Hand-over note after the visit to a solar park operator.

They want a drone that washes solar panels from the air, fed through a hose from a pump on the ground. Their rows stand on slopes where tractors can't go, and crews with brushes are slow. We expect to sell 200 a year. It is a mid-priced working machine: cost counts, but a crash onto the panels costs more.

What it must do:
- Carry 30 kg of filled hose, which pulls with up to 300 N.
- Weigh 46.7 kg ready to fly, with batteries and without the supply hose.
- Wash for 12 minutes on a charge.
- Wash a strip 0.7 m wide from half a metre above the glass.
- Not fall onto the panels when one motor stops.
- Hold its height over the panels, warn of obstacles ahead and show the pilot the glass.
- Take off from a pad 3.6 m across, and travel in a van bay of 1.7 x 1.05 x 0.9 m. One person readies it without tools.
- Stand landings at twice its weight, on gravel.
- Work in its own spray, dust and full sun.

What it must fit:
- Pump: 10 litres a minute at 280 bar.
- Hose: 14 mm outside, 8 mm bore, M22 x 1.5 couplings, never bent tighter than 85 mm inside.
- The operator's battery packs: 52 V, 36 Ah, 11 kg, 185 x 146 x 300 mm, each with a lead on top. Use as many as the job needs. They are swapped by hand.
- A lance for building fronts, used now and then: quarter-inch quick plug, 0.7 kg, balance point 0.5 m beyond the plug. The pilot aims it at least 8 degrees above and below level.

The maker is an ordinary drone builder with a general machine shop and benches for assembly and electronics. Outside firms supply castings, forgings, mouldings, sheet work, composites, printing, motors and circuit boards.

The designer's answer:

Batteries and hose decide the weight, so I start there. I allow each rotor 38 A at its rated thrust. Six rotors and the electronics then draw 231 A. One pack would last 36 / 231 h, about 9 minutes, and its plug is good for only 180 A. Two packs in parallel give 72 / 231 h = 18.7 minutes, or 15 with a fifth held back. Two packs it is, and 22 kg is spent.

**How many rotors over glass**

Four rotors would give the most disc area on a 3.6 m pad, but one stopped motor brings the aircraft down. Eight on that pad could be 0.92 m across, with 5.4 m² of disc against 6.0 m² for six of 1.13 m, and they add two arms, hinges and motors. I take six, turning in alternate directions. If one stops, its opposite is throttled back and four remain: 4 x 260 N = 1,040 N of peak thrust. I don't use the whole pad, because long arms fold badly. The rotors stand on a 2,200 mm circle with 1,000 mm propellers, which leaves 100 mm between tips and makes 3.2 m overall.

The drive is a direct outrunner, 5.5 N m rated and 12 N m peak. A gearbox would save motor mass but add wear and a seal in the spray. If 12 N m gives 260 N, rated torque gives 119 N. My parts tally comes to 53.6 kg plus 2.1 kg of wire. With 30 kg of hose, each rotor must hold 85.7 x 9.81 / 6 = 140 N, or 6.5 N m, which is too much for continuous hover. I therefore limit take-off mass to 66.5 kg: 109 N a rotor and about 11 kg of hose. The hose hangs 260 mm behind the centre, and trimming that adds 8.5 N at the tail rotor, which then needs 5.4 N m. Nothing useful is left above that.

**Arms that fold and still carry 181 N m**

The worst arm is a rear one: 260 N at 695 mm from the hinge's split is 181 N m. An over-centre latch opposite the pin would sit at mid-height, 22 mm from the edge on which the split bears, so latch and pin together would have to hold about 8 kN. Instead a threaded collar slides over the split and seats on a taper. At its flutes it is 54 mm outside and 48 mm inside, so 181 N m gives 31 MPa in 7075. The 6 mm pin only guides the fold, and sits 15 mm off centre so that the cables pass beside it. The price is 17 turns of each collar.

The side arms swing along the body. The nose and tail arms fold down, where the lamp at the tip clears the ground by 7 mm, so they can't be longer. On gravel the feet must first be set on boards. The arm tubes are bought carbon, 40 x 37 mm: 260 N x 573 mm at the socket's mouth gives 89 MPa, against the supplier's 600. They are bonded into the sockets, with two cross bolts behind the bond.

Each hinge plugs into a 45 mm square aluminium beam, bolted between two 3 mm plates of phenolic laminate. The laminate is routed, and it insulates round the battery terminals. Its weak point is the bolt holes: 216 N m over 48 mm is 4.5 kN a plate, or 75 MPa of bearing at four M5 bolts. I want a sample pulled. Every bolt through a box section clamps on a spacer, so the walls don't crush.

The blades swing on 8 mm shoulder screws held in both hub and strap, so their pull acts in double shear. I estimate 3.3 kN at 3,600 rpm, which on a 23 x 4.5 mm neck is 32 MPa before bending. That needs a spin test.

**Where the hose pulls**

If the hose hung from the valve, every snag would work on its fittings. A split clamp takes the pull on a bridge across two 16 mm rods, and the hose arches slack from there to the valve. At mid-span 300 N would stress the rods to 92 MPa. Near the rear it is 51 MPa, for which I accept the trim load. A bell mouth of 85 mm radius protects the hose below the clamp. There is no breakaway: a caught hose holds the aircraft until the pilot frees it. That could bring it down on someone, so the hose needs a self-closing breakaway below the anchor that parts just above 300 N. As 280 bar on the 8 mm bore pushes its halves apart with 1.4 kN, it must be pressure-balanced, and tested under pressure.

The water passes a bought motorised ball valve and a looped hose to a stainless bar on the front legs. The bar is 20 mm with a 4 mm wall, and 280 bar gives 60 MPa at its bore. Even tripled at a cross hole that stays under 304's 205 MPa. Five nozzles at 150 mm pitch with 25 degree fans cover 600 + 222 = 822 mm from half a metre. Their jets push up with about 39 N in all, which the rotors trim.

The lance plugs into a holder between two cheeks, with a servo on one side and a rotary union on the other, so no hose swings with it. To feed it, the looped hose is unplugged from the bar and plugged into the union. Both inlets have quarter-inch quick couplers, because a nut would take a spanner. It needs 0.7 x 9.81 x 0.562 = 3.9 N m, and the servo is rated 5. The union's drag under pressure must stay within the 1.1 N m left. With a lance fitted the controller allows 10 degrees above level and 15 below.

Each side of the landing gear is one bent loop of 25 x 1.5 mm tube. At 66.5 kg and twice the weight, half the load on one foot is 652 N. If a stone takes it at the foot's outer end, the lever to the leg sleeve is 180 mm and the stress about 192 MPa, against 240 for 6061-T6. Four separate legs would need more joints and would catch on gravel.

**Making 200 a year**

Blades run to 1,200 of each hand, which pays for moulds in glass-filled nylon. The covers don't reach such numbers, so they are vacuum-formed ABS with at least 3 degrees of draft, trimmed by router. Beams and rails are sawn stock drilled in jigs. Hinges, hubs, pods and motor parts are turned or milled. The battery well is laser-cut and bent sheet. Odd-angled clamps are printed in nylon powder, which needs no tool for an angle of 12 degrees. Motors, controllers, packs, radars, camera, valve, servo and hoses are bought.

**Current, spray and service**

Each pack feeds the board at its own end through an anti-spark plug, which is also the isolator, at 117 A. A trunk joins the boards. The arm feeds have no fuses, because a blown fuse would stop a rotor in flight; a short in an arm is left to the packs' fuses and could cost all power. The aircraft is meant to survive losing one rotor, not six, so each arm feed needs its own fuse, sized to carry peak thrust and blow before the packs' fuses or protection boards cut out, to be tested with the operator's packs. The cables run inside the tubes with slack at the hinges. Valve and lance servo have their own supply, so a stall can't starve the flight controller. The upper plates, covers, foam gaskets, bay walls and sealant close both electronics bays.

Frame, power boards and battery well go together first, then landing gear with valve and lance mount, arms, motors, spray bar and avionics. Propellers, covers and packs come last. Four screws free a cover. The tail board's front screws can only be reached with the upper plate off, which I accept for a board that is rarely changed.

**Against the brief**

- 30 kg of hose: at 300 N the rear cross rod sees most, 129 N x 140 mm / 312 mm³ = 58 MPa against 240 for 6061-T6. The clamp's grip needs a pull test. Continuous hover with it is missed. About 11 kg at my take-off limit. With 23 N of trim the tail needs 163 x 12 / 260 = 7.5 N m, so the motors must be rated above that, and weight and flying time worked out again.
- 46.7 kg ready to fly: missed, at an estimated 55.7 kg. Can the operator accept that, with larger motors on top?
- 12 minutes: met on paper at my take-off limit, 15 at rated current. With the full hose a rotor draws about 38 x (140 / 119)^1.5 = 48.5 A, which gives 14.7 minutes, or just under 12 with a fifth held back. Larger motors shorten that, so the reserve must shrink; to be measured in hover.
- 0.7 m strip: 0.82 m by geometry; fans and downwash to be tested.
- One motor out: 1,040 N of peak lift against 652 N of weight, but the four motors then need 7.5 N m each against 5.5 rated, so it must land at once; heating and control to be tested. If the tail motor stops, the rear pair must lift 28 / 0.55 = 51 N more than the front pair, which turns the other way. That leaves 2.4 N m to spin the aircraft, so the rotors' tilt or order of rotation must change. With the full hose the most loaded rotor needs 841 / 4 + 294 x 260 / 2,200 = 245 N, too near its 260 N peak to steer with, so the larger motors need more peak thrust too.
- Height, obstacles and view: terrain radar, forward radar and tilting camera are fitted; to be tested.
- Pad: met, 3.2 m.
- Van bay: met, about 1.49 x 0.9 m folded and 0.78 m high. Nothing clips the folded arms: the transport case holds them, and loose foam holders in it hold the blades. The case isn't drawn yet, and has 75 mm a side to fit in.
- Readied without tools: met, for washing and for the lance, with collars, latches, plugs and quick couplers worked by hand. Not shown for the supply hose: its M22 nut must seal at 280 bar when tightened by hand. Unloading 33.7 kg without packs takes one person a ramp or trolley.
- Landing at twice the weight: to be drop-tested. The loops stay at 192 MPa even when the full hose is flown, since it lies on the ground at touchdown and leaves 11 kg for larger motors. The sleeves are 35 mm outside, with bevelled ends so that the weld takes the whole wall, and see about 44 MPa there. At 30 mm it would be 104, with little in hand where heat has softened them. Their 4 mm flanges have yet to be worked out.
- Spray, dust and sun: to be tested.
- Pump: the lowest rating is the quick couplers' 350 bar; fatigue at the bar's cross holes to be worked out, flow and pressure to be tested.
- Hose and packs: met as drawn; with the link hose plugged into the bar, the tightest bend is 85 mm inside, with nothing to spare. The bell mouth must flare beyond its 35 degrees for a sideways pull, and the well's 0.5 mm a side be tried with real packs.
- Lance: aim met, 10 degrees up and 15 down; the link hose's run to the rotary union to be tested.
- Mid-range price: not costed.

**Held by its hose, and lifting too little of it**

The model that follows has no breakaway, arm fuses, larger motors or cure for the spin with the tail motor out yet. These hold up its release, and so does the operator's answer on weight.

design.py (build123d, millimetres) builds the pieces and their assembly, and ends with product, the parts list, where each made piece names the folder of its shop programs. Its other words: bodies: what moves as one, the first standing still; joins: how the copies of a body hold; joints: a tree, each at 0 in the pose drawn; stops: copies that meet at the end of a range; order: each copy with the way it comes from, and how far; show: about six seconds of the product at work; yearly: how many are made in a year; spec: the ratings, loads, sizes and flows of such a product; drives: what moves each axis; tools: tool points with their payload; balances: it walks, flies, swims or balances; harnesses: wires and cables with their ends, holds and runs, cut to length; tolerances: datums, sizes and fits that matter, by piece. Part 1 of 5:

FILE: design.py
"""Hose-fed six-rotor drone that washes solar panels. The nose points to -y."""

import functools
import math

from build123d import *


# Layout
WHEELBASE = 2200
ARM_Z = 612  # arm axes above the feet
FRONT_SWEEP, REAR_SWEEP = 7, 11
FRONT_ARM, REAR_ARM, END_ARM = 635, 715, 540  # from the beam's end to the rotor; nose and tail hang clear of the ground when folded
SIDE_FOLD, END_FOLD = 101, 90
SOFT_PRESS = 0.08  # interference of pressed plastics

# Centre frame
BEAM, BEAM_WALL = 45, 2
LONG_BEAM, SHORT_BEAM = 220, 150
BEAM_BOLT_X, BEAM_BOLT_Y = (12, 56), 15.5  # from the inner end
SPACER_D, SPACER_HOLE, SPACER_BORE = 8, 8.2, {4: 5, 5: 6}  # every bolt through a box section clamps on a spacer
RAIL_X, RAIL_W, RAIL_WALL, RAIL_Y = 165, 30, 1.5, (-428, 370)
CROSS_W, CROSS_Y, CROSS_BOLT_X = 20, (-252, -75, 252), 75
LEG_BOLT_Y, RAIL_END_BOLT_Y, GUSSET_BOLT_DY = (178, 268), (-400, 345), 22
PLATE_T = 3
PLATE_OUTLINE = [(0, 500), (90, 500), (180, 469), (180, 162), (150, 162), (122, 190), (122, 242), (0, 242)]
PLATE_WINGS = {-1: [(204, 447), (216, 443), (256, 405), (186, 239), (180, 225)], 1: [(233, 457), (247, 382), (180, 304)]}  # the upper plates reach out to the covers
NOSE_PLATE_BACK = 236
PLATE_WINDOW = {end: [(0, y), (92, y), (92, 362), (70, 404), (0, 404)] for end, y in ((-1, 268), (1, 305))}  # each lies inside its cover's gasket
BAY_WALL_T, BAY_WALL_TAB, BAY_WALL_REACH, BAY_WALL_HOLE = 2, 20, {-1: 44, 1: 8}, 5
TRUNK_X, BUSH_D, BUSH_BORE = 136, 24, 21  # cable way along each rail
TRUNK_TIE_Y, FEED_TIE_Y, TIE_MOUNT_H = (220, 110, 0, -110, -220), (215, -20, -110, -220), 4.5  # along the left and the right rail
GROMMET, BELLY_GROMMET = (25, 19, 31), (20, 14, 26)  # hole, bore and flange
DROP_AT = (124, 350)  # where the sensor leads drop through the nose

# Covers, with heights from the arm axes. A skirt corner is (x, y, draft of the face that follows it).
COVER_WALL, COVER_EDGE, COVER_LOW, COVER_SILL, COVER_NOTCH = 2, 6, -30, 27.5, 52
GASKET_T, GASKET_W, GASKET_WIPE = 3, 12, 0.7  # the sill squeezes it by a third, and its edge wipes the skirt
NOSE_SKIRT = [(0, -510, 10), (88, -510, 4), (186, -474, 4), (257, -406, 4), (186, -238, 4), (0, -238, 4)]
NOSE_CROWN = (-308, 101, 420, 780)  # y and height of the summit, radius along, radius across
NOSE_SHOULDER = [(121, -475, 38), (252, -405, 35), (185, -248, 55)]
NOSE_FLANK = [(112, -475, 56), (141, -305, 90), (176, -305, 54)]
NOSE_PANEL = (152, 38, 3)  # recess round the nose arm: width, height of its brow, draft
TAIL_SKIRT = [(0, 290, 4), (176, 290, 4), (254, 380, 4), (238, 462, 4), (88, 510, 10), (0, 510, 4)]
TAIL_CROWN = (335, 100, 330, 700)
TAIL_SHOULDER = [(130, 490, 40), (250, 385, 36), (176, 295, 52)]
TAIL_FLANK = [(118, 470, 60), (128, 330, 88), (166, 330, 52)]
COVER_SCREW_X, POST_W, POST_L, POST_H, POST_SCREW_Z, POST_FOOT = 100, 12, 31, 25, 17, 25

# Arm hinge: x runs outward from the beam's end, and the arm folds toward +y
PIN_X, PIN_Y, PIN_D, PIN_L, PIN_PRESS = 20, 15, 6, 28, 0.03
PLUG, PLUG_L, PLUG_BORE, PLUG_SCREWS = 40.8, 34, 28, (-8, -28)
TAPER_D, TAPER_TIP, TAPER_L = 50, 48.4, 18  # the collar's seat
RING_X, RING_BORE, RING_CORD, RING_GROOVE_D, RING_GROOVE_W = 6, 46, 2, 46.2, 3
BARREL_D, EAR_R, TONGUE_R, TONGUE_T, KNUCKLE_ROOM, KNUCKLE_PLAY = 45, 7.5, 7, 15.8, 11, 0.2
WAY_D, WAY_Y = 24, -6  # cable way past the pin
THREAD_D, THREAD_PITCH, THREAD_X = 48, 2, (36, 62)
SOCKET_END, SOCKET_FLOOR, SOCKET_BORE, SOCKET_BORE_X, SOCKET_BOLTS = 142, 72, 37, 36, (100, 130)
SOCKET_GROOVES, SOCKET_GROOVE_W, SOCKET_GROOVE_D = (85, 115), 3, 44
TUBE_BOND = 0.1  # the epoxy's thickness between tube and socket
COLLAR_D, COLLAR_X, COLLAR_THREAD_X, COLLAR_TRAVEL = 57, (2, 62), 22, 34  # it seats on the taper 2 before it meets the beam
FLUTES, FLUTE_D, FLUTE_DEPTH, FLUTE_L = 12, 12, 1.5, 48
TUBE_D, TUBE_WALL, TUBE_END = 40, 1.5, 12

# Motor pod: the origin is on the arm's axis under the rotor, x outward
POD_X, POD_W, POD_Z, POD_WALL, POD_ROOF, POD_R = (-108, 52), 62, (24, 52), 2, 3, 6
HUMP_X, HUMP_Z, HUMP_PANEL = -66, 68, (28, 48, 0.5)
POD_SCREWS = [(x, y) for x in (-101, 45) for y in (-27, 27)]
MOUNT_D, MOUNT_X, MOUNT_FLAT, MOUNT_FLANGE, MOUNT_NECK = 45, -58, 24, 2.5, 24
LUG_W, LUG_Z, LUG_END, SLIT, PINCH_Z, PINCH_X = 15, -37, 26, 2, -30, (-42, 10)
LUG_WAIST, LUG_WAIST_Z = (-30, -2), -31  # between the two pinch screws
LOCATOR_X, LAMP_SCREW_X, MOUNT_WINDOW = 0, 45, (26, 24, 20)  # the window's middle, length and width
ESC_X, ESC_W, ESC_Z = (-92, -22), 44, 27
LENS_D, LENS_H, LENS_WALL, LENS_SPIGOT, LAMP_BOARD_D = 48, 18, 2.5, 12, 33
LENS_CHIN = (26, 18, 40)  # width at its root and its tip, and its reach below the axis
MOTOR_D, MOTOR_PCD = 104, 42
PHASE_X, PHASE_GROMMET = 36.5, (16, 12, 21)  # hole, bore and flange
BASE_T, BASE_BOSS_D, BASE_BOSS_H, BASE_HUB_D, BASE_H, BASE_BORE = 3, 50, 10, 36, 36, 23
BEARING_BORE, BEARING_D, BEARING_W, BEARING_SPLIT, BEARING_Z = 12, 28, 8, 17.1, (58, 80)  # 6001
BEARING_SEAT, BEARING_SLIDE = BEARING_D - 0.02, BEARING_D + 0.02  # N7 for the lower bearing, which takes the thrust; G7 for the upper, which floats on a wave washer
JOURNAL_D, SHAFT_SHORT, BEARING_SPACER = BEARING_BORE - 0.01, 0.5, (12.1, 16)  # g6; the shaft ends short, so that its screw clamps both inner rings on their spacer
STATOR_D, STATOR_H, STATOR_Z, STATOR_SLOTS, POLES = 96, 20, 66, 36, 42
MAGNET_RING_Z, MAGNET_RING_BORE, AIR_GAP = (57, 92), 101, 0.5
BELL_TOP, BELL_RIM, BELL_BOSS_D, BELL_CONE_D, BELL_HOLLOWS = 104, 98, 44, 84, ((97, 95.5), (66, 98.5))
VENTS, VENT_D, VENT_PCD, VENT_Z, VENT_H = 18, 16, 111, 93, 2.5  # slots round the rim, each the bite of a keyseat cutter
SHAFT_HEAD_D, SHAFT_HEAD_H, SHAFT_PRESS = 16, 2, 0.03
SHAFT_WASHER, SHAFT_WASHER_T = (5.3, 15), 2  # DIN 7349; it spans the lower bearing's bore and holds the rotor against its thrust

# Propeller
PROP_D = 1000
PIVOT_R, PIVOT_D, EYE_D, EYE_T, WASHER_D, WASHER_T, SPRING_GAP = 38, 8, 28, 8.3, 24, 2, 0.7
SPRING_D, SPRING_BORE, SPRING_T, SPRING_H, SPRING_WAVES = 25.6, 21.4, 0.3, 1.4, 3  # wave washer, 2.3 high when free, 36 N/mm
SPRING_SEAT_D, SPRING_SEAT_BOSS, SPRING_SEAT_H = 26, 12, 0.5
HUB_T, HUB_D, HUB_END_D, HUB_PCD, HUB_SCREWS = 8, 46, 28, 35, (60, 90, 120, 240, 270, 300)
HUB_POST, HUB_POST_R, STRAP_W, STRAP_T, STRAP_SCREW_X, STRAP_EYE = (44, 20), 3, 20, 5, 15, 10
PIVOT_SEAT, PIVOT_FIT = 4, PIVOT_D + 0.02  # each shoulder stands in H7 bores in hub and strap, in double shear
PIVOT_POSITION = 0.03  # tolerance zone of those bores: any strap fits any hub
BLADE_CAMBER, BLADE_BLEND, BLADE_BLEND_ARC = 0.035, 1.2, 92
BLADE_ROWS = [  # x from the pivot, leading and trailing edge, pitch angle, thickness, rise, thickness of the edges; the rise lets the blade's pull offset the thrust's bending
    (7, 11, -11, 0, 4.5, 0, 4.4), (30, 12, -13, 0, 4.5, 0, 4.2), (55, 16, -22, 9, 4.5, 2, 3), (85, 22, -42, 16, 4.5, 6, 1.5), (120, 25, -54, 17, 4.5, 8, 0.9),
    (165, 26, -51, 16, 4.5, 8, 0.9), (220, 24, -43, 15, 4.2, 7, 0.9), (280, 21, -35, 13, 3.7, 5, 0.9), (340, 17, -28, 11, 3.2, 1, 0.9), (400, 12, -22, 10, 2.6, -5, 0.9),
    (PROP_D / 2 - PIVOT_R, 2, -18, 9, 1.8, -12, 0.9)]
BLADE_FOLD = 115

# Landing gear: each loop lies in a plane that leans inward
GEAR_D, GEAR_WALL, GEAR_BEND, GEAR_X, GEAR_LEAN, LEG_RAKE = 25, 1.5, 50, 276, 13, 23
TOE_Y, HEEL_Y, ARCH_Y, ARCH_H = 456, 225, 140, 100
FOOT_D, FOOT_BORE, FOOT_L, FOOT_Y = 36, 24.2, 110, 315  # stretched 3 per cent over the tube
FLANGE_T, FLANGE_X, FLANGE_Y = 4, (125, 180), (166, 280)
SLEEVE_D, SLEEVE_WALL, SLEEVE_L, SLEEVE_BOLT = 35, 4.8, 60, 42
ROD_D, ROD_WALL, ROD_BEND, ROD_Z, ROD_SAG, ROD_KNEES, LONG_ROD_X = 16, 2.5, 64, 260, 22, (104, 160), 80
CLAMP_WALL, CLAMP_SLIT, CLAMP_GRIP = 4, 2, 24
LEG_TEE, ROD_TEE = (32, 22, 37, 48, 17.5), (24, 16, 29, 38, 12)  # ring length; rod end, rod bolt, socket end and pinch bolt from the ring's axis
SADDLE_H, SADDLE_W, SADDLE_SCREW, CLIP_W = 22, 17, 14, 20

# Spray bar and water
BAR_D, BAR_WALL, BAR_L, BAR_CLAMP_Z, BAR_OFFSET = 20, 4, 670, 110, 30
BAR_CLAMP_W, BAR_CLAMP_H, BAR_CLAMP_SCREW = 22, 44, 16
NOZZLES, NOZZLE_PITCH, INLET_RISE, WATER_BAR = 5, 150, 15, 280
G14, G14_PITCH, G14_L, G14_RELIEF = 13.16, 1.337, 11, (11.2, 3)  # G1/4 pipe thread
G18, G18_PITCH, G18_L = 9.73, 0.907, 8  # G1/8 pipe thread
M22, M22_PITCH, M22_L = 22, 1.5, 14  # M22 x 1.5 pressure-washer coupling
STUB_D, STUB_L, STUB_BORE, STUB_COPE = 15, 30, 6, 3
COUPLER_D, COUPLER_L, QUICK_D, QUICK_L, QUICK_GROOVE = 23, 36, 11.8, 18, 7  # quarter-inch quick coupler
TIP_D, TIP_H, GUARD_D, GUARD_H = 15, 8, 27, 10
GUARD_GAP, GUARD_LIP, GUARD_BORE = 0.5, 1.5, 12  # the lip is caught between coupler and tip
HOSE_D, HOSE_BORE, FERRULE_D, FERRULE_L = 14, 8, 19, 45
HOSE_BEND = 85 + HOSE_D / 2  # on the centre line: the least that EN 857 allows for DN8
PLATFORM_OUTLINE = [(0, -280), (105, -280), (105, -250), (74, -215), (74, 5), (105, 40), (105, 70), (0, 70)]
PLATFORM_T, PLATFORM_SADDLE_Y = 5, (-260, 50)
ANCHOR_Y, ANCHOR_W, ANCHOR_T, ANCHOR_Z, ANCHOR_BOLT_X = 260, 48, 14, (-20, 10), 16  # a split clamp midway between the long rods
ANCHOR_BORE, ANCHOR_GAP, ANCHOR_FLARE, ANCHOR_LIP = HOSE_D - 1, 1, 35, 3
BRIDGE = (208, 20, 10)
VALVE_AT, VALVE_L, VALVE_W, VALVE_AXIS, VALVE_BALL, VALVE_SCREW_Y = (-50, -114), 64, 36, 30, 18, 22
LANCE_AT, LANCE_H, CHEEK_R, CHEEK_T, CHEEK_FOOT, CHEEK_SCREW = (14, -190), 84, 50, 3, 26, (17, 30)
HOLDER_W, HOLDER_T, HOLDER_H = 32, 25, 40
SWIVEL_D, SWIVEL_L, SWIVEL_FLANGE, SWIVEL_SCREW_Y, SWIVEL_INLET, SPINDLE_D, SPINDLE_IN = 22, 28, 3, 18, (18, 14), 12, 13
HORN_SCREW, SERVO_X, PIVOT_CHEEK_X = 9.5, -32.6, 22.8  # from the holder's middle
SERVO_CASE, SERVO_MID, SERVO_EAR_T = (65.8, 30), -17.5, 4  # fifth-scale servo
SERVO_HOLES = [(SERVO_MID + x, y) for x in (-37.5, 37.5) for y in (-8.5, 8.5)]
RADAR_X, RADAR, RADAR_SCREW, TERRAIN_Y, TERRAIN = 42, (72, 70, 22), 13, -298, (52, 60, 18)

# Batteries
PACK, PACK_Z, PACK_CAP, PACK_R, PACK_WAIST, PACK_BELT = (185, 146, 300), 388, 40, 10, 3, (133, 147)
PACK_SEAM, PACK_GROOVES = 14, ((-66, 66), (-45, -15, 15, 45))  # of the cap: its seam from the top, its grooves along x and y
PACK_PLAY = (0.5, 1)  # at each side and each end
GUIDE_T, GUIDE_Z, GUIDE_FLANGE, GUIDE_WINDOW, END_T, END_WINDOW = 2, (391, 632), 25, 100, 1.5, 124  # the walls of the well
WINDOW_Z, FLARE, FLARE_Z, FLARE_L = (425, 595), 30, 639, 14  # their tops flare outward and lead the packs in
CRADLE_BOLT_X, CRADLE_BOLT_Z, TRAY_BOLT_Z, TRAY_W, TRAY_T, TRAY_LIP = 108, (600, 622), 402, 246, 2, 24
DIVIDER, DIVIDER_SCREW_Z = (20, 8), (410, 510, 610)
LATCH_W, LATCH_T, LATCH_BARB, LATCH_PLAY, LATCH_LAND, LATCH_TAB, LATCH_SCREW_Z = 20, 4, 2.8, 0.8, 2, (18, 12, 30), (608, 622)  # the tab's reach, slope and drop
BATTERY_PLUGS, BATTERY_PLUG = [(205, 25), (250, 110)], (18, 34, 50)
PLUG_PLATE_BOLT_Y = (25, 110)

# Electronics
BOARD, BOARD_Y, BOARD_HOLES = (176, 62, 2), 301, [(x, y) for x in (-82, 82) for y in (-25, 25)]
BOARD_SPOTS = {"J1": (-48, 7), "J2": (0, 7), "J3": (48, 7), "J4": (-66, 25), "J5": (-24, 25), "J6": (66, 25), "J7": (-77, 0), "J8": (-54, -21), "C1": (52, -21),  # y toward the beams
               "J9": (77, 0), "J10": (24, 25), "J11": (24, 25), "J12": (0, -21), "J13": (-32, -21), "F1": (28, -21), "F2": (-20, -21)}
STANDOFF_H, STANDOFF_AF, SOCKET_PITCH = 10, 5.5, 14
TERMINAL, TERMINAL_PITCH, TERMINAL_HOLE, LUG_T = (18, 40, 7), 22, 5.5, 2
BUS_VOLTS, ROTOR_AMPS, PHASE_AMPS, TRUNK_AMPS, AVIONICS_AMPS, PAYLOAD_AMPS = 52, 38, 50, 90, 1, 2  # a rotor's is for rated thrust on nearly empty packs
PAYLOAD_MODULE, PAYLOAD_MODULE_AT = (56, 36, 20), (-56, -430)
DECK, DECK_Y, DECK_HOLES = (216, 100), -350, [(x, y) for x in (-101, 101) for y in (-42, 42)]
CONTROLLER, POWER_MODULE, RECEIVER, RTK = (72, 48, 22), (36, 32, 16), (36, 26, 14), (36, 30, 12)
CONTROLLER_AT, POWER_MODULE_AT, RECEIVER_AT, RTK_AT = (0, -330), (-74, -322), (38, -382), (74, -321)
PATCH_AT, PATCH_D, PATCH_H = (142, -300), 36, 14
TAIL_LIGHT_AT = (58, 486)
AERIAL_X, AERIAL_L, AERIAL_STUD = -46, 105, 7
CAMERA_AT, CAMERA, CAMERA_REACH, CAMERA_SCREWS = (0, -425, 507), (112, 26, 32), 18, [(-36, -398), (36, -398)]
BRACKET_W, BRACKET_H, BRACKET_FOOT, BRACKET_T, BRACKET_SCREW = 88, 46, 26, 2, (14, 36)

# Standard screws by diameter: pitch, clearance hole; head diameter, height and key; nut flats, hexagon and whole height
PITCH = {3: 0.5, 4: 0.7, 5: 0.8, 6: 1}
CLEAR = {3: 3.4, 4: 4.5, 5: 5.5}
CAP_HEAD = {3: (5.5, 3, 2.5), 4: (7, 4, 3), 5: (8.5, 5, 4)}
BUTTON_HEAD = {3: (5.7, 1.65, 2), 4: (7.6, 2.2, 2.5), 5: (9.5, 2.75, 3), 6: (10.5, 3.3, 4)}
LOCK_NUT = {3: (5.5, 2.4, 4), 4: (7, 3.2, 5), 5: (8, 4.7, 6.2)}

X, Y, Z = Vector(1, 0, 0), Vector(0, 1, 0), Vector(0, 0, 1)
UP = (Align.CENTER, Align.CENTER, Align.MIN)
DOWN = (Align.CENTER, Align.CENTER, Align.MAX)
SIDES = (-1, 1)
CORNERS = [(sx, sy) for sx in SIDES for sy in SIDES]


def sin(degrees):
    return math.sin(math.radians(degrees))


def cos(degrees):
    return math.cos(math.radians(degrees))


def tan(degrees):
    return math.tan(math.radians(degrees))


def at(point, z=Z, x=None):
    """A place with its z axis, and its x axis if that matters."""
    return Plane(origin=Vector(point), z_dir=z, x_dir=x).location


def spot(place, *point):
    """A point of a placed piece, in the product's frame."""
    return (place * Pos(*point)).position


def way(place, direction):
    return spot(place, *direction) - place.position


def polar(diameter, angles):
    return [(diameter / 2 * cos(a), diameter / 2 * sin(a)) for a in angles]


def both_halves(half):
    """An outline from its right half, which starts and ends on x = 0."""
    return [*half[1:-1], *[(-x, y) for x, y in reversed(half[1:-1])]]


# Sizes that follow from those above
FRAME_LOW, FRAME_HIGH = ARM_Z - BEAM / 2, ARM_Z + BEAM / 2
BELLY, ROOF = FRAME_LOW - PLATE_T, FRAME_HIGH + PLATE_T
DECK_TOP = ROOF + STANDOFF_H + PLATE_T
CRADLE_Y = (CROSS_Y[1] + CROSS_W / 2, CROSS_Y[2] - CROSS_W / 2)
CRADLE_MID, CRADLE_L = sum(CRADLE_Y) / 2, CRADLE_Y[1] - CRADLE_Y[0]
GUIDE_X, GUIDE_L = PACK[0] / 2 + PACK_PLAY[0], CRADLE_L - 2 * END_T
PACK_OFFSET = (DIVIDER[1] + PACK[1]) / 2 + PACK_PLAY[1]
HUB_TOP = BELL_TOP + HUB_T + PIVOT_SEAT
BLADE_Z = HUB_TOP + SPRING_GAP + EYE_T / 2
STRAP_Z = HUB_TOP + SPRING_GAP + EYE_T + WASHER_T
MOTOR_SCREWS = polar(MOTOR_PCD, (45, 135, 225, 315))


class Arm:
    """The places of one arm's beam, hinge, pod and rotor. hand: 1 turns anticlockwise from above."""

    def __init__(self, name, bearing, heading, length, beam, roll, blade_angle, hand):
        self.name, self.length, self.beam, self.hand = name, length, beam, hand
        self.stow = (heading + 90 - blade_angle) % 360  # turns the hub across the arm
        self.end = length == END_ARM
        self.fold = END_FOLD if self.end else SIDE_FOLD
        centre = Pos(WHEELBASE / 2 * cos(bearing), WHEELBASE / 2 * sin(bearing), ARM_Z)
        self.pod = centre * Rot(0, 0, heading)
        self.root = self.pod * Pos(-length, 0, 0)
        self.hinge = self.root * Rot(roll, 0, 0)
        self.rotor = centre * Rot(0, 0, blade_angle)
        self.pivots = [self.rotor * Rot(0, 0, a) * Pos(PIVOT_R, 0, 0) for a in (0, 180)]
        self.bolts = [tuple(spot(self.root, x - beam, s * BEAM_BOLT_Y, 0))[:2] for x in BEAM_BOLT_X for s in SIDES]


ARMS = [
    Arm("front left", 210, 180 + FRONT_SWEEP, FRONT_ARM, LONG_BEAM, 180, 108, 1),
    Arm("front right", -30, -FRONT_SWEEP, FRONT_ARM, LONG_BEAM, 0, 73, 1),
    Arm("rear left", 150, 180 - REAR_SWEEP, REAR_ARM, SHORT_BEAM, 0, 71, -1),
    Arm("rear right", 30, REAR_SWEEP, REAR_ARM, SHORT_BEAM, 180, 107, -1),
    Arm("nose", -90, -90, END_ARM, SHORT_BEAM, -90, -4, -1),
    Arm("tail", 90, 90, END_ARM, SHORT_BEAM, -90, 2, 1),
]
BAY_ARMS = {-1: [ARMS[0], ARMS[4], ARMS[1]], 1: [ARMS[2], ARMS[5], ARMS[3]]}  # nose and tail, from left to right


def frame_bolts(end):
    """Bolts through both plates of the nose (-1) or the tail (1)."""
    return [*[p for arm in BAY_ARMS[end] for p in arm.bolts], *[(s * RAIL_X, RAIL_END_BOLT_Y[end > 0]) for s in SIDES], *[(s * CROSS_BOLT_X, end * CROSS_Y[2]) for s in SIDES]]


def leg_bolts(end):
    return [(s * RAIL_X, end * y) for s in SIDES for y in LEG_BOLT_Y]


def leg_way(sx, sy):
    """Up along a leg."""
    return Vector(-sx * sin(GEAR_LEAN) * cos(LEG_RAKE), -sy * sin(LEG_RAKE), cos(GEAR_LEAN) * cos(LEG_RAKE))


def leg_point(sx, sy, z):
    return Vector(sx * GEAR_X, sy * TOE_Y, FOOT_D / 2) + leg_way(sx, sy) * ((z - FOOT_D / 2) / leg_way(sx, sy).Z)


def leg_slope(sy):
    """Up along the plane that holds both legs of one end."""
    return Vector(0, leg_way(1, sy).Y, leg_way(1, sy).Z).normalized()


LEG_TILT = leg_way(1, 1).get_angle(Z)
LEG_SPLAY = leg_way(1, 1).get_angle(leg_slope(1))
LEG_SHORT = GEAR_D / 2 * tan(LEG_TILT) + 0.3  # the loop's square end stops under the flange
LOOPS = [Rot(0, 0, a) * at((GEAR_X, 0, FOOT_D / 2), (cos(GEAR_LEAN), 0, sin(GEAR_LEAN)), Y) for a in (180, 0)]
SLEEVES = [at(leg_point(*c, BELLY - FLANGE_T), leg_way(*c), Z - leg_way(*c) * leg_way(*c).Z) for c in CORNERS]
LEG_TEES = [at(leg_point(sx, sy, ROD_Z), leg_slope(sy), X * -sx) for sx, sy in CORNERS]
ROD_HALF = leg_point(1, 1, ROD_Z).X
CROSS_RODS = [at(leg_point(1, sy, ROD_Z) - X * ROD_HALF - leg_slope(sy) * ROD_SAG, X.cross(leg_slope(sy)), X) for sy in SIDES]
_, LONG_ROD_Y, LONG_ROD_Z = CROSS_RODS[1].position
ROD_TEES = [at((sx * LONG_ROD_X, sy * LONG_ROD_Y, LONG_ROD_Z), X * -sy, Y * -sy) for sx, sy in CORNERS]
PLATFORM_Z = LONG_ROD_Z + SADDLE_H / 2
PLATFORM_TOP = PLATFORM_Z + PLATFORM_T
BAR_BACK = leg_slope(-1).cross(X)
BAR_CLAMPS = [at(leg_point(s, -1, BAR_CLAMP_Z) - BAR_BACK * BAR_OFFSET, leg_slope(-1), X) for s in SIDES]
BAR_AT = Pos(0, BAR_CLAMPS[0].position.Y, BAR_CLAMPS[0].position.Z)
NOZZLE_X = [(k - (NOZZLES - 1) / 2) * NOZZLE_PITCH for k in range(NOZZLES)]
INLET_WAY = Vector(0, cos(INLET_RISE), sin(INLET_RISE))
OUTLETS = [BAR_AT * at((x, 0, -BAR_D / 2), -Z, X) for x in NOZZLE_X]
INLET = BAR_AT * at(INLET_WAY * (BAR_D / 2), INLET_WAY, X)
VALVE = Pos(*VALVE_AT, PLATFORM_TOP + VALVE_AXIS)
VALVE_PORTS = [VALVE * at((0, s * VALVE_L / 2, 0), Y * s, X) for s in SIDES]  # outlet, inlet
ANCHOR = Pos(0, ANCHOR_Y, LONG_ROD_Z - SADDLE_H / 2)
BRIDGE_Y = ANCHOR_Y - ANCHOR_T - BRIDGE[1] / 2
LANCE = Pos(*LANCE_AT, PLATFORM_TOP + LANCE_H)


# Features that many pieces share


def turned(profile, axis=Axis.Z):
    """A solid of revolution from (diameter, position along the axis)."""
    with BuildPart() as body:
        with BuildSketch(Plane.XZ):
            Polygon(*[(d / 2, h) if axis == Axis.Z else (h, d / 2) for d, h in profile], align=None)
        revolve(axis=axis)
    return body.part


def rod(start, direction, diameter, length):
    return Solid.make_cylinder(diameter / 2, length, Plane(origin=Vector(start), z_dir=direction))


def block(xs, ys, zs):
    return Solid.make_box(xs[1] - xs[0], ys[1] - ys[0], zs[1] - zs[0], Plane((xs[0], ys[0], zs[0])))


def span(width):
    return (-width / 2, width / 2)


def rounded_outline(points, radius):
    with BuildSketch() as outline:
        clockwise = sum(a[0] * b[1] - b[0] * a[1] for a, b in zip(points, [*points[1:], points[0]])) < 0
        Polygon(*(points[::-1] if clockwise else points), align=None)
        fillet(outline.vertices(), radius)
    return outline.sketch


def pierced_plate(outline, thickness, holes, windows=()):
    """A flat piece. holes: {diameter: [(x, y), ...]}."""
    with BuildPart() as plate:
        with BuildSketch():
            add(outline)
            for window in windows:
                add(window, mode=Mode.SUBTRACT)
            for diameter, places in holes.items():
                with Locations(*places):
                    Circle(diameter / 2, mode=Mode.SUBTRACT)
        extrude(amount=thickness)
    return plate.part


def swept_tube(path, diameter, bore):
    with BuildPart() as tube:
        with BuildSketch(Plane(origin=path @ 0, z_dir=path % 0)):
            Circle(diameter / 2)
            Circle(bore / 2, mode=Mode.SUBTRACT)
        sweep(path=path)
    return tube.part


# Covers: vacuum-formed ABS


def skirt_planes(skirt):
    """The faces of a cover's right half, looking outward."""
    planes = []
    for (x0, y0, draft), (x1, y1, _) in zip(skirt, skirt[1:]):
        along = Vector(x1 - x0, y1 - y0).normalized()
        planes.append(Plane(origin=(x0, y0, 0), x_dir=along, z_dir=along.cross(Z) * cos(draft) + Z * sin(draft)))
    return planes


def facet(points):
    a, b, c = map(Vector, points)
    normal = (b - a).cross(c - a)
    return Plane(origin=a, z_dir=normal if normal.Z > 0 else -normal)


def cover_form(end, inset, low):
    """The solid under the nose (-1) or tail (1) cover, inset from its outer skin and reaching down to low."""
    skirt, crown, shoulder, flank = (NOSE_SKIRT, NOSE_CROWN, NOSE_SHOULDER, NOSE_FLANK) if end < 0 else (TAIL_SKIRT, TAIL_CROWN, TAIL_SHOULDER, TAIL_FLANK)
    summit_y, summit_z, along, across = crown
    with BuildPart() as scoop:  # between the crown and the wing over each arm
        add(block((60, 330), sorted((end * 200, end * 560)), (0, 160)))
        split(bisect_by=facet(shoulder).offset(-inset))
        split(bisect_by=facet(flank).offset(-inset))
        valley = [e for e in scoop.edges() if all(abs(facet(f).to_local_coords(e.center()).Z + inset) < 0.01 for f in (shoulder, flank))]
        fillet(valley, 20 + inset)
    width, brow, draft = NOSE_PANEL
    face_y = abs(NOSE_SKIRT[0][1]) - brow * tan(NOSE_SKIRT[0][2])
    with BuildPart() as form:
        with BuildSketch(Plane.YZ):
            with Locations((summit_y, summit_z - along)):
                Circle(along - inset)
            with Locations((end * 380, 0)):
                Rectangle(320, 400, mode=Mode.INTERSECT)
        axis = Axis((0, 0, summit_z - across), Y)
        add(revolve(axis=axis, revolution_arc=60, mode=Mode.PRIVATE).rotate(axis, -30))
        split(bisect_by=Plane.XY.offset(low))
        for plane in skirt_planes(skirt):
            for s in SIDES if abs(plane.z_dir.X) > 0.01 else (1,):
                side = Plane(origin=(s * plane.origin.X, plane.origin.Y, 0), z_dir=(s * plane.z_dir.X, plane.z_dir.Y, plane.z_dir.Z))
                split(bisect_by=side.offset(-inset), keep=Keep.BOTTOM)
        add([scoop.part, scoop.part.mirror(Plane.YZ)], mode=Mode.SUBTRACT)
        fillet([e for e in creases(form.part) if e.center().Z > low + 1], COVER_EDGE - inset)
        with BuildSketch(Plane(origin=(0, end * (face_y - inset), brow), x_dir=X * end, z_dir=(0, -end * sin(draft), cos(draft)))):
            half = width / 2 - 6 + inset * tan(22.5)
            add(rounded_outline([(-half, 0), (half, 0), (half + 30, 30), (-half - 30, 30)], 3 + inset))
        extrude(amount=120, both=True, mode=Mode.SUBTRACT)
    return form.part


def creases(solid):
    """Edges at which two faces meet at an angle."""
    normals = {}
    for face in solid.faces():
        for edge in face.edges():
            normals.setdefault(edge, []).append(face.normal_at(edge @ 0.5))
    return [edge for edge, pair in normals.items() if len(pair) == 2 and pair[0].get_angle(pair[1]) > 2]


def cover_screws(end):
    """Each cover screw's place on the inside of the skirt, z pointing out: two low at the outer end, two high at the inner."""
    planes = skirt_planes(NOSE_SKIRT if end < 0 else TAIL_SKIRT)[::-end]
    places = []
    for plane, floor in ((planes[1], FRAME_LOW), (planes[-1], ROOF)):
        n, z = plane.z_dir, floor + POST_SCREW_Z - ARM_Z
        y = (n.dot(plane.origin) - COVER_WALL - n.X * COVER_SCREW_X - n.Z * z) / n.Y
        places += [at((s * COVER_SCREW_X, y, z), (s * n.X, n.Y, n.Z)) for s in SIDES]
    return places


def cover_posts(end):
    places = []
    for screw in cover_screws(end):
        out = way(screw, Z)
        places.append(at(screw.position + Z * (ARM_Z - POST_SCREW_Z), Z, (out.X, out.Y, 0)))
    return places


def cover_trim(end):
    """Plan of what is routed off the skirt up to the sill, where beams and rails pass."""
    with BuildSketch() as trim:
        for arm in BAY_ARMS[end]:
            with Locations(Pos(0, 0, -ARM_Z) * arm.root * Pos(20 - arm.beam / 2, 0, 0)):
                Rectangle(arm.beam, COVER_NOTCH)
        if end < 0:
            Polygon((270, -450), (270, -220), (-270, -220), (-270, -450), align=None)
        else:
            with Locations((0, TAIL_SKIRT[0][1])):
                Rectangle(2 * RAIL_X + RAIL_W + 4, 60)
    return trim.sketch


def cover(end):
    with BuildPart() as shell:
        add(cover_form(end, 0, COVER_LOW))
        add(cover_form(end, COVER_WALL, COVER_LOW - 5), mode=Mode.SUBTRACT)
        with BuildSketch(Plane.XY.offset(COVER_SILL)):
            add(cover_trim(end))
        extrude(amount=2 * COVER_LOW, mode=Mode.SUBTRACT)
        with Locations(*cover_screws(end)):
            Cylinder(CLEAR[4] / 2, 4 * COVER_WALL, mode=Mode.SUBTRACT)
        if end > 0:  # the tail light's window
            add(rod((*TAIL_LIGHT_AT, 10 - BEAM / 2), Y, 10, 40), mode=Mode.SUBTRACT)
    return shell.part


def make_nose_cover():
    return cover(-1)


def make_tail_cover():
    return cover(1)


POST_DRAFT = NOSE_SKIRT[1][2]
POST_FACE = Plane(origin=(0, 0, POST_SCREW_Z), z_dir=(cos(POST_DRAFT), 0, sin(POST_DRAFT)))
COVER_POST_TAPS = [(POST_FACE.origin, -POST_FACE.z_dir, 4, 11), ((-POST_FOOT, 0, 0), Z, 4, POST_H)]


def make_cover_post():
    with BuildPart() as post:
        add(block((-POST_L, 5), span(POST_W), (0, POST_H)))
        split(bisect_by=POST_FACE, keep=Keep.BOTTOM)
    return drilled(post.part, [*COVER_POST_TAPS, (*COVER_POST_TAPS[0][:2], 4 - PITCH[4], 14)])


# Propeller


def blade_lines(row, hand):
    """Points on the upper face, the camber line and the lower face of a blade section, from the leading edge."""
    x, lead, trail, pitch, thickness, rise, edge = row
    lines = ([], [], [])
    for s in (0, 0.08, 0.2, 0.35, 0.5, 0.75, 1):
        y = lead + (trail - lead) * s
        z = rise + y * tan(pitch) + BLADE_CAMBER * (lead - trail) * 4 * s * (1 - s) * min(pitch / 10, 1)
        half = (edge + (thickness - edge) * 2.6 * math.sqrt(s) * (1 - s)) / 2
        for line, side in zip(lines, (1, 0, -1)):
            line.append(Vector(x, hand * y, z + side * half))
    return lines


def chord_curve(points):
    return Edge.make_spline(points, parameters=[abs((p.Y - points[0].Y) / (points[-1].Y - points[0].Y)) for p in points])


@functools.cache
def blade(hand):
    sections = []
    for row in BLADE_ROWS:
        upper, _, lower = blade_lines(row, hand)
        sections.append(Wire([chord_curve(upper), Edge.make_line(upper[-1], lower[-1]), chord_curve(lower), Edge.make_line(lower[0], upper[0])]))
    top, bore, neck = EYE_T / 2, PIVOT_D + 0.2, BLADE_ROWS[0][4]
    half_eye = [(bore + 0.1, top), (14, top), (14.4, 2), (21, 2), (21.4, top), (EYE_D - 0.3, top)]  # cored to an even wall
    with BuildPart() as part:
        add(Solid.make_loft(sections))
        Cylinder(EYE_D / 2 - 2, EYE_T, mode=Mode.SUBTRACT)
        add(turned([(bore, 0), *half_eye, (EYE_D, 0), *[(d, -z) for d, z in reversed(half_eye)]]).rotate(Axis.Z, 180))
        with BuildSketch(Plane.XZ.rotated((0, 0, -BLADE_BLEND_ARC / 2))):  # blends the neck into the eye
            with Locations(((EYE_D - 0.4) / 2, 0)):
                Rectangle(BLADE_BLEND, neck + 2 * BLADE_BLEND, align=(Align.MIN, Align.CENTER))
            with Locations(*[(EYE_D / 2 + BLADE_BLEND - 0.1, s * (neck / 2 + BLADE_BLEND - 0.1)) for s in SIDES]):
                Circle(BLADE_BLEND, mode=Mode.SUBTRACT)
        revolve(axis=Axis.Z, revolution_arc=BLADE_BLEND_ARC)
    return part.part


def make_blade_ccw():
    return blade(1)


def make_blade_cw():
    return blade(-1)


STRAP_TAP = (10, 13)  # depth of thread and hole


def make_hub():
    with BuildPart() as hub:
        with BuildSketch() as plan:
            SlotCenterToCenter(2 * PIVOT_R, HUB_END_D)
            Circle(HUB_D / 2)
            fillet([v for v in plan.vertices() if abs(v.X) < HUB_D / 2 and abs(abs(v.Y) - HUB_END_D / 2) < 0.01], 12)
        extrude(amount=HUB_T)
        with BuildSketch() as pads:
            SlotCenterToCenter(2 * PIVOT_R, HUB_POST[1])
            with PolarLocations(PIVOT_R, 2):
                Circle(HUB_END_D / 2)
            fillet([v for v in pads.vertices() if abs(abs(v.Y) - HUB_POST[1] / 2) < 0.01], 7)
        extrude(amount=HUB_T + PIVOT_SEAT)
        with BuildSketch():  # the post carries the strap and stops the folded blades
            RectangleRounded(*HUB_POST, HUB_POST_R)
        extrude(amount=STRAP_Z - BELL_TOP)
        with BuildSketch(Plane.XY.offset(HUB_T + PIVOT_SEAT)), PolarLocations(PIVOT_R, 2):
            Circle(SPRING_SEAT_D / 2)
            Circle(SPRING_SEAT_BOSS / 2, mode=Mode.SUBTRACT)
        extrude(amount=-SPRING_SEAT_H, mode=Mode.SUBTRACT)
        add(rod((0, 0, 0), Z, SHAFT_HEAD_D, 30), mode=Mode.SUBTRACT)
        add([rod((s * PIVOT_R, 0, 0), Z, 6, HUB_T) for s in SIDES], mode=Mode.SUBTRACT)
        add([rod((s * PIVOT_R, 0, HUB_T), Z, PIVOT_FIT, PIVOT_SEAT) for s in SIDES], mode=Mode.SUBTRACT)
        for d, depth in ((4, STRAP_TAP[0]), (4 - PITCH[4], STRAP_TAP[1])):
            add([rod((s * STRAP_SCREW_X, 0, STRAP_Z - BELL_TOP), -Z, d, depth) for s in SIDES], mode=Mode.SUBTRACT)
        add([rod((*p, 0), Z, CLEAR[4], HUB_T) for p in polar(HUB_PCD, HUB_SCREWS)], mode=Mode.SUBTRACT)
    return hub.part


def wave_washer(bore, diameter):
    wave = (SPRING_H - SPRING_T) / 2
    edges = [Edge.make_spline([(*polar(d, [a])[0], wave + wave * cos(SPRING_WAVES * a)) for a in range(0, 360, 10)], periodic=True) for d in (bore, diameter)]
    with BuildPart() as spring:
        extrude(Face.make_surface_from_curves(*edges), amount=SPRING_T, dir=Z)
    return spring.part


def make_blade_spring():  # presses the blade's eye on its washer with 40 N, which gives 0.2 N m of friction
    return wave_washer(SPRING_BORE, SPRING_D)


STRAP_BORES = [((s * PIVOT_R, 0, STRAP_T), -Z, PIVOT_FIT, STRAP_T) for s in SIDES]


def strap_blank():
    with BuildSketch() as outline:
        SlotCenterToCenter(2 * PIVOT_R, STRAP_W)
    return pierced_plate(outline.sketch, STRAP_T, {CLEAR[4]: [(s * STRAP_SCREW_X, 0) for s in SIDES], STRAP_EYE: [(0, 0)]})


def make_hub_strap():
    return drilled(strap_blank(), STRAP_BORES)


# Motor and pod


def make_motor_base():
    low, high = (z - POD_Z[1] for z in BEARING_Z)
    with BuildPart() as base:
        add(turned([(BEARING_D + 1, 0), (MOTOR_D - 2, 0), (MOTOR_D, 1), (MOTOR_D, BASE_T), (BASE_BOSS_D, BASE_T), (BASE_BOSS_D, BASE_BOSS_H),
                    (BASE_HUB_D - 0.04, BASE_BOSS_H), (BASE_HUB_D - 0.04, BASE_H - 0.5), (BASE_HUB_D - 1, BASE_H), (BEARING_D + 1, BASE_H), (BEARING_SLIDE, BASE_H - 0.5),
                    (BEARING_SLIDE, high - SPRING_H), (BASE_BORE, high - SPRING_H), (BASE_BORE, low + BEARING_W), (BEARING_SEAT, low + BEARING_W), (BEARING_SEAT, 0.5)]))
        add([rod((*p, 0), Z, 4, BASE_BOSS_H) for p in MOTOR_SCREWS], mode=Mode.SUBTRACT)
        add(rod((PHASE_X, 0, 0), Z, PHASE_GROMMET[2] + 1, BASE_T), mode=Mode.SUBTRACT)
    return base.part


def make_stator():
    with BuildPart() as stator:
        with BuildSketch(Plane.XY.offset(STATOR_Z)):
            Circle(STATOR_D / 2)
            with PolarLocations(STATOR_D / 2, STATOR_SLOTS):
                Rectangle(4, 2, mode=Mode.SUBTRACT)
        extrude(amount=STATOR_H)
        add(rod((0, 0, POD_Z[1] + BASE_BOSS_H), Z, BASE_HUB_D + 6, 6))
        add(turned([(60, STATOR_Z - 4), (86, STATOR_Z - 4), (90, STATOR_Z), (90, STATOR_Z + STATOR_H), (86, STATOR_Z + STATOR_H + 4), (60, STATOR_Z + STATOR_H + 4)]))  # winding heads
        add(rod((0, 0, POD_Z[1]), Z, BASE_HUB_D, 50), mode=Mode.SUBTRACT)
    return stator.part


def make_magnet_ring():
    low, high = MAGNET_RING_Z
    with BuildPart() as ring:
        add(turned([(MAGNET_RING_BORE, low), (MOTOR_D, low), (MOTOR_D, high), (MAGNET_RING_BORE, high)]))
        with BuildSketch(Plane.XY.offset(STATOR_Z)):
            with PolarLocations(STATOR_D / 2 + AIR_GAP, POLES):
                Rectangle(2.5, 5.5, align=(Align.MIN, Align.CENTER))
        extrude(amount=STATOR_H)
    return ring.part


def make_bell():
    seat, nose = MAGNET_RING_Z[1], BEARING_Z[1] + BEARING_W
    spigot, bore = MAGNET_RING_BORE - 0.04, BEARING_BORE - SHAFT_PRESS
    with BuildPart() as bell:
        add(turned([(bore, nose), (spigot - 1, nose), (spigot, nose + 0.5), (spigot, seat), (MOTOR_D, seat), (MOTOR_D, BELL_RIM - 1.5), (MOTOR_D - 3, BELL_RIM),
                    (BELL_CONE_D, BELL_RIM), (BELL_BOSS_D, BELL_TOP), (bore + 1, BELL_TOP), (bore, BELL_TOP - 0.5)]))
        for outer, inner, depth in [(BELL_HOLLOWS[0][0], SHAFT_HEAD_D, seat), *[(d, BELL_BOSS_D, z) for d, z in BELL_HOLLOWS]]:
            add(turned([(inner, nose), (outer, nose), (outer, depth), (inner, depth)]), mode=Mode.SUBTRACT)
        with BuildSketch(Plane.XY.offset(VENT_Z)), PolarLocations(VENT_PCD / 2, VENTS):
            Circle(VENT_D / 2)
        extrude(amount=VENT_H, mode=Mode.SUBTRACT)
        with Locations(*[(*p, BELL_TOP) for p in polar(HUB_PCD, HUB_SCREWS)]):
            Hole(2)
    return bell.part


def make_motor_shaft():
    low, seat, top, head = BEARING_Z[0] + SHAFT_SHORT, BEARING_Z[1] + BEARING_W + SHAFT_SHORT, BELL_TOP + SHAFT_HEAD_H, SHAFT_HEAD_D - 0.2
    return turned([(5, low), (BEARING_BORE - 1, low), (JOURNAL_D, low + 0.5), (JOURNAL_D, seat), (BEARING_BORE, seat + 0.5), (BEARING_BORE, BELL_TOP), (head, BELL_TOP),
                   (head, top - 0.5), (head - 1, top), (0, top), (0, low + 16.3), (4.2, low + 15), (4.2, low + 12), (5, low + 12)])


BEARING_GAP = BEARING_Z[1] - BEARING_Z[0] - BEARING_W


def make_bearing_spacer():
    return washer(*BEARING_SPACER, BEARING_GAP)


def make_bearing_spring():  # preloads both bearings with 40 N, the way the thrust acts
    return wave_washer(23, 27.6)


def make_bearing_inner():
    return turned([(BEARING_BORE, 0), (BEARING_SPLIT, 0), (BEARING_SPLIT, BEARING_W), (BEARING_BORE, BEARING_W)])


def make_bearing_outer():
    bore = BEARING_SPLIT + 0.1
    return turned([(bore, 0.3), (BEARING_D - 4, 0.3), (BEARING_D - 4, 0), (BEARING_D, 0), (BEARING_D, BEARING_W), (BEARING_D - 4, BEARING_W), (BEARING_D - 4, BEARING_W - 0.3), (bore, BEARING_W - 0.3)])


def mount_section():
    """The extruded clamp: a ring under the pod's floor."""
    with BuildSketch() as section:
        Circle(MOUNT_D / 2)
        Rectangle(2 * MOUNT_FLAT, 10)
        Rectangle(MOUNT_NECK, POD_Z[0], align=(Align.CENTER, Align.MIN))
        Rectangle(LUG_W, -LUG_Z, align=(Align.CENTER, Align.MAX))
        with Locations((0, POD_Z[0])):
            Rectangle(POD_W, MOUNT_FLANGE, align=(Align.CENTER, Align.MAX))
        Circle(TUBE_D / 2, mode=Mode.SUBTRACT)
    return section.sketch


def make_motor_mount():
    with BuildPart() as mount:
        with BuildSketch(Plane.YZ.offset(POD_X[0])):
            add(mount_section())
        extrude(amount=POD_X[1] - POD_X[0])
        add(block((POD_X[0], MOUNT_X), span(POD_W), (LUG_Z, POD_Z[0] - MOUNT_FLANGE)), mode=Mode.SUBTRACT)
        add(block(POD_X, span(SLIT), (LUG_Z, 0)), mode=Mode.SUBTRACT)
        add(block((LUG_END, POD_X[1]), span(POD_W), (LUG_Z, -MOUNT_D / 2)), mode=Mode.SUBTRACT)
        add(block(LUG_WAIST, span(POD_W), (LUG_Z, LUG_WAIST_Z)), mode=Mode.SUBTRACT)
        with BuildSketch():
            with Locations((MOUNT_WINDOW[0], 0)):
                RectangleRounded(*MOUNT_WINDOW[1:], 6)
        extrude(amount=POD_Z[0], mode=Mode.SUBTRACT)
        add([rod((*p, POD_Z[0]), -Z, CLEAR[3], MOUNT_FLANGE) for p in POD_SCREWS], mode=Mode.SUBTRACT)
        add([rod((x, -MOUNT_FLAT, 0), Y, 4, 2 * MOUNT_FLAT) for x in (LOCATOR_X, LAMP_SCREW_X)], mode=Mode.SUBTRACT)
        for x in PINCH_X:
            add([rod((x, 0, PINCH_Z), Y, CLEAR[4], LUG_W), rod((x, 0, PINCH_Z), -Y, 4, LUG_W)], mode=Mode.SUBTRACT)
    return mount.part


def pod_room(x1):
    """Plan of the pod's hollow from its inner end to x1; the wide corners leave bosses for the screws."""
    with BuildSketch() as room:
        with Locations(((POD_X[0] + x1) / 2, 0)):
            RectangleRounded(x1 - POD_X[0] - 2 * POD_WALL, POD_W - 2 * POD_WALL, 18.5)
    return room.sketch


def hump_panel():
    with BuildSketch() as panel, Locations(((POD_X[0] + HUMP_X) / 2, 0)):
        RectangleRounded(*HUMP_PANEL[:2], POD_R)
    return panel.sketch


def make_pod_housing():
    low, high = POD_Z
    with BuildPart() as pod:
        for x1, top in ((POD_X[1], high), (HUMP_X, HUMP_Z)):
            with BuildSketch(Plane.XY.offset(low)):
                with Locations(((POD_X[0] + x1) / 2, 0)):
                    RectangleRounded(x1 - POD_X[0], POD_W, POD_R)
            extrude(amount=top - low)
        chamfer(pod.edges().group_by(Axis.Z)[-1], 2)
        extrude(Pos(0, 0, HUMP_Z) * hump_panel(), amount=-HUMP_PANEL[2], mode=Mode.SUBTRACT)
        for x1, top in ((POD_X[1], high), (HUMP_X, HUMP_Z)):
            with BuildSketch(Plane.XY.offset(low)):
                add(pod_room(x1))
            extrude(amount=top - POD_ROOF - low, mode=Mode.SUBTRACT)
        add([rod((*p, high), -Z, CLEAR[4], POD_ROOF) for p in MOTOR_SCREWS], mode=Mode.SUBTRACT)
        add(rod((PHASE_X, 0, high), -Z, PHASE_GROMMET[0], POD_ROOF), mode=Mode.SUBTRACT)
        for p in POD_SCREWS:
            add([rod((*p, low), Z, 3, 7), rod((*p, low), Z, 2.5, 9)], mode=Mode.SUBTRACT)
    return pod.part


def make_speed_controller():  # potted, with its capacitors in the pod's hump
    ceiling = POD_Z[1] - POD_ROOF
    with BuildPart() as unit:
        add(block(ESC_X, span(ESC_W), (ESC_Z, ceiling)))
        fillet(unit.edges().filter_by(Axis.Z), 3)
        add([rod((ESC_X[0] + 9, s * 9, ceiling), Z, 16, 14) for s in SIDES])
    return unit.part


def lens_profile():
    """Outside and inside of the lamp lens, from the end of its spigot to the crown."""
    bore = TUBE_D - 2 * LENS_WALL
    outside = [(TUBE_D - 0.5, -LENS_SPIGOT), (TUBE_D - 0.2, 0), (LENS_D, 0), (LENS_D - 0.2, LENS_WALL), (TUBE_D + 2, LENS_WALL + 1.5), (TUBE_D - 1, LENS_H - 8)]
    inside = [(bore, -LENS_SPIGOT), (bore - 0.6, 4), (LAMP_BOARD_D - 1.6, 4), (LAMP_BOARD_D - 2, LENS_H - 8)]
    return outside, inside


def lens_form(profile, crown):
    with BuildPart() as form:
        with BuildSketch(Plane.XZ):
            with BuildLine():
                Polyline((0, crown), (0, profile[0][1]), *[(d / 2, z) for d, z in profile])
                TangentArc((0, crown), (profile[-1][0] / 2, profile[-1][1]), tangent=(1, 0))
            make_face()
        revolve(axis=Axis.Z)
    return form.part


def lens_chin():  # carries the light down, where the pilot sees it
    root, tip, reach = LENS_CHIN
    with BuildPart() as chin:
        extrude(rounded_outline([(-root / 2, 6 - TUBE_D / 2), (root / 2, 6 - TUBE_D / 2), (tip / 2, -reach), (-tip / 2, -reach)], 4), amount=LENS_WALL, taper=2)
        add(rod((0, 0, 0), Z, TUBE_D, LENS_WALL), mode=Mode.SUBTRACT)
    return chin.part


def make_lamp_lens():
    outside, inside = lens_profile()
    with BuildPart() as lens:
        add([lens_form(outside, LENS_H), lens_chin()])
        add(lens_form(inside, LENS_H - LENS_WALL), mode=Mode.SUBTRACT)
        add(rod((-LENS_D / 2, 0, LAMP_SCREW_X - POD_X[1]), X, 4.2, LENS_D), mode=Mode.SUBTRACT)
    return lens.part


def make_lamp_board():
    with BuildPart() as board:
        Cylinder(LAMP_BOARD_D / 2, 1.6, align=UP)
    return board.part


# Arm and hinge


def arm_tube(length, end=False):
    with BuildPart() as tube:
        add(rod((SOCKET_FLOOR, 0, 0), X, TUBE_D, length + TUBE_END - SOCKET_FLOOR))
        add(rod((0, 0, 0), X, TUBE_D - 2 * TUBE_WALL, 2 * length), mode=Mode.SUBTRACT)
        across = Z if end else Y
        add([rod(X * x - across * TUBE_D, across, 5.2, 2 * TUBE_D) for x in SOCKET_BOLTS], mode=Mode.SUBTRACT)
        add(rod((length + LOCATOR_X, -TUBE_D, 0), Y, 4.2, 2 * TUBE_D), mode=Mode.SUBTRACT)
    return tube.part

def make_front_tube():
    return arm_tube(FRONT_ARM)


def make_rear_tube():
    return arm_tube(REAR_ARM)


def make_end_tube():
    return arm_tube(END_ARM, end=True)


def taper_d(x):
    return TAPER_D + (TAPER_TIP - TAPER_D) * x / TAPER_L


def slot_floor(fold):
    """The floor of the fork's slot, on whose edge the folded socket stops."""
    flank, x = BARREL_D / 2 - PIN_Y, PIN_X - EAR_R
    for _ in range(3):
        along = (taper_d(x) / 2 - PIN_Y - flank * cos(fold)) / sin(fold)
        x = PIN_X + along * cos(fold) - flank * sin(fold)
    return x


def fork_plan():
    """Seen along the pin: the split face and the ears."""
    with BuildSketch() as plan:
        with Locations((PIN_X, 0)):
            Rectangle(2 * TAPER_D, 2 * TAPER_D, align=(Align.MAX, Align.CENTER))
        with Locations((PIN_X, PIN_Y)):
            Circle(EAR_R)
        fillet(plan.vertices().sort_by_distance((PIN_X, PIN_Y - EAR_R, 0))[0], 3.2)
    return plan.sketch


def fork_slot():
    with BuildSketch() as slot:
        with Locations((PIN_Y - KNUCKLE_ROOM - 5.5, 0)):
            RectangleRounded(40, TONGUE_T + KNUCKLE_PLAY, 5.5, align=(Align.MIN, Align.CENTER))
    return slot.sketch


FORK_PROFILE = [(TAPER_D - 2, -PLUG_L), (TAPER_D, 1 - PLUG_L), (TAPER_D, 0), (TAPER_TIP, TAPER_L), (BARREL_D - 0.4, PIN_X - 0.1), (BARREL_D - 0.4, PIN_X + EAR_R)]


def fork(fold):
    groove = (RING_X - RING_GROOVE_W / 2, RING_X + RING_GROOVE_W / 2)
    with BuildPart() as part:
        add(turned([(PLUG_BORE, -PLUG_L), *FORK_PROFILE, (0, PIN_X + EAR_R), (0, 0), (PLUG_BORE, 0)], Axis.X))
        add(turned([(RING_GROOVE_D, groove[0]), (60, groove[0]), (60, groove[1]), (RING_GROOVE_D, groove[1])], Axis.X), mode=Mode.SUBTRACT)
        with BuildSketch(Plane.YZ):  # the flats of the plug
            Rectangle(60, 60)
            Rectangle(PLUG, PLUG, mode=Mode.SUBTRACT)
        extrude(amount=-PLUG_L, mode=Mode.SUBTRACT)
        extrude(fork_plan(), amount=TAPER_D, both=True, mode=Mode.INTERSECT)
        with BuildSketch(Plane.YZ.offset(slot_floor(fold))):
            add(fork_slot())
        extrude(amount=PIN_X, mode=Mode.SUBTRACT)
        add(rod((0, WAY_Y, 0), X, WAY_D, 40), mode=Mode.SUBTRACT)
        add(rod((PIN_X, PIN_Y, -30), Z, PIN_D - PIN_PRESS, 60), mode=Mode.SUBTRACT)
        add([rod(X * x - across * 30, across, 5, 60) for x in PLUG_SCREWS for across in (Y, Z)], mode=Mode.SUBTRACT)
    return part.part


def make_side_fork():
    return fork(SIDE_FOLD)


def make_end_fork():
    return fork(END_FOLD)


def tongue_plan():
    """Seen along the pin: the socket's split face and its tongue."""
    with BuildSketch() as plan:
        Polygon((PIN_X, -40), (200, -40), (200, 40), (PIN_X + 5, 40), (PIN_X + 5, PIN_Y + TONGUE_R), (PIN_X, PIN_Y + TONGUE_R), align=None)
        with Locations((PIN_X, PIN_Y)):
            Circle(TONGUE_R)
        fillet([plan.vertices().sort_by_distance(p)[0] for p in ((PIN_X, PIN_Y - TONGUE_R, 0), (PIN_X + 5, PIN_Y + TONGUE_R, 0))], 3.2)
    return plan.sketch
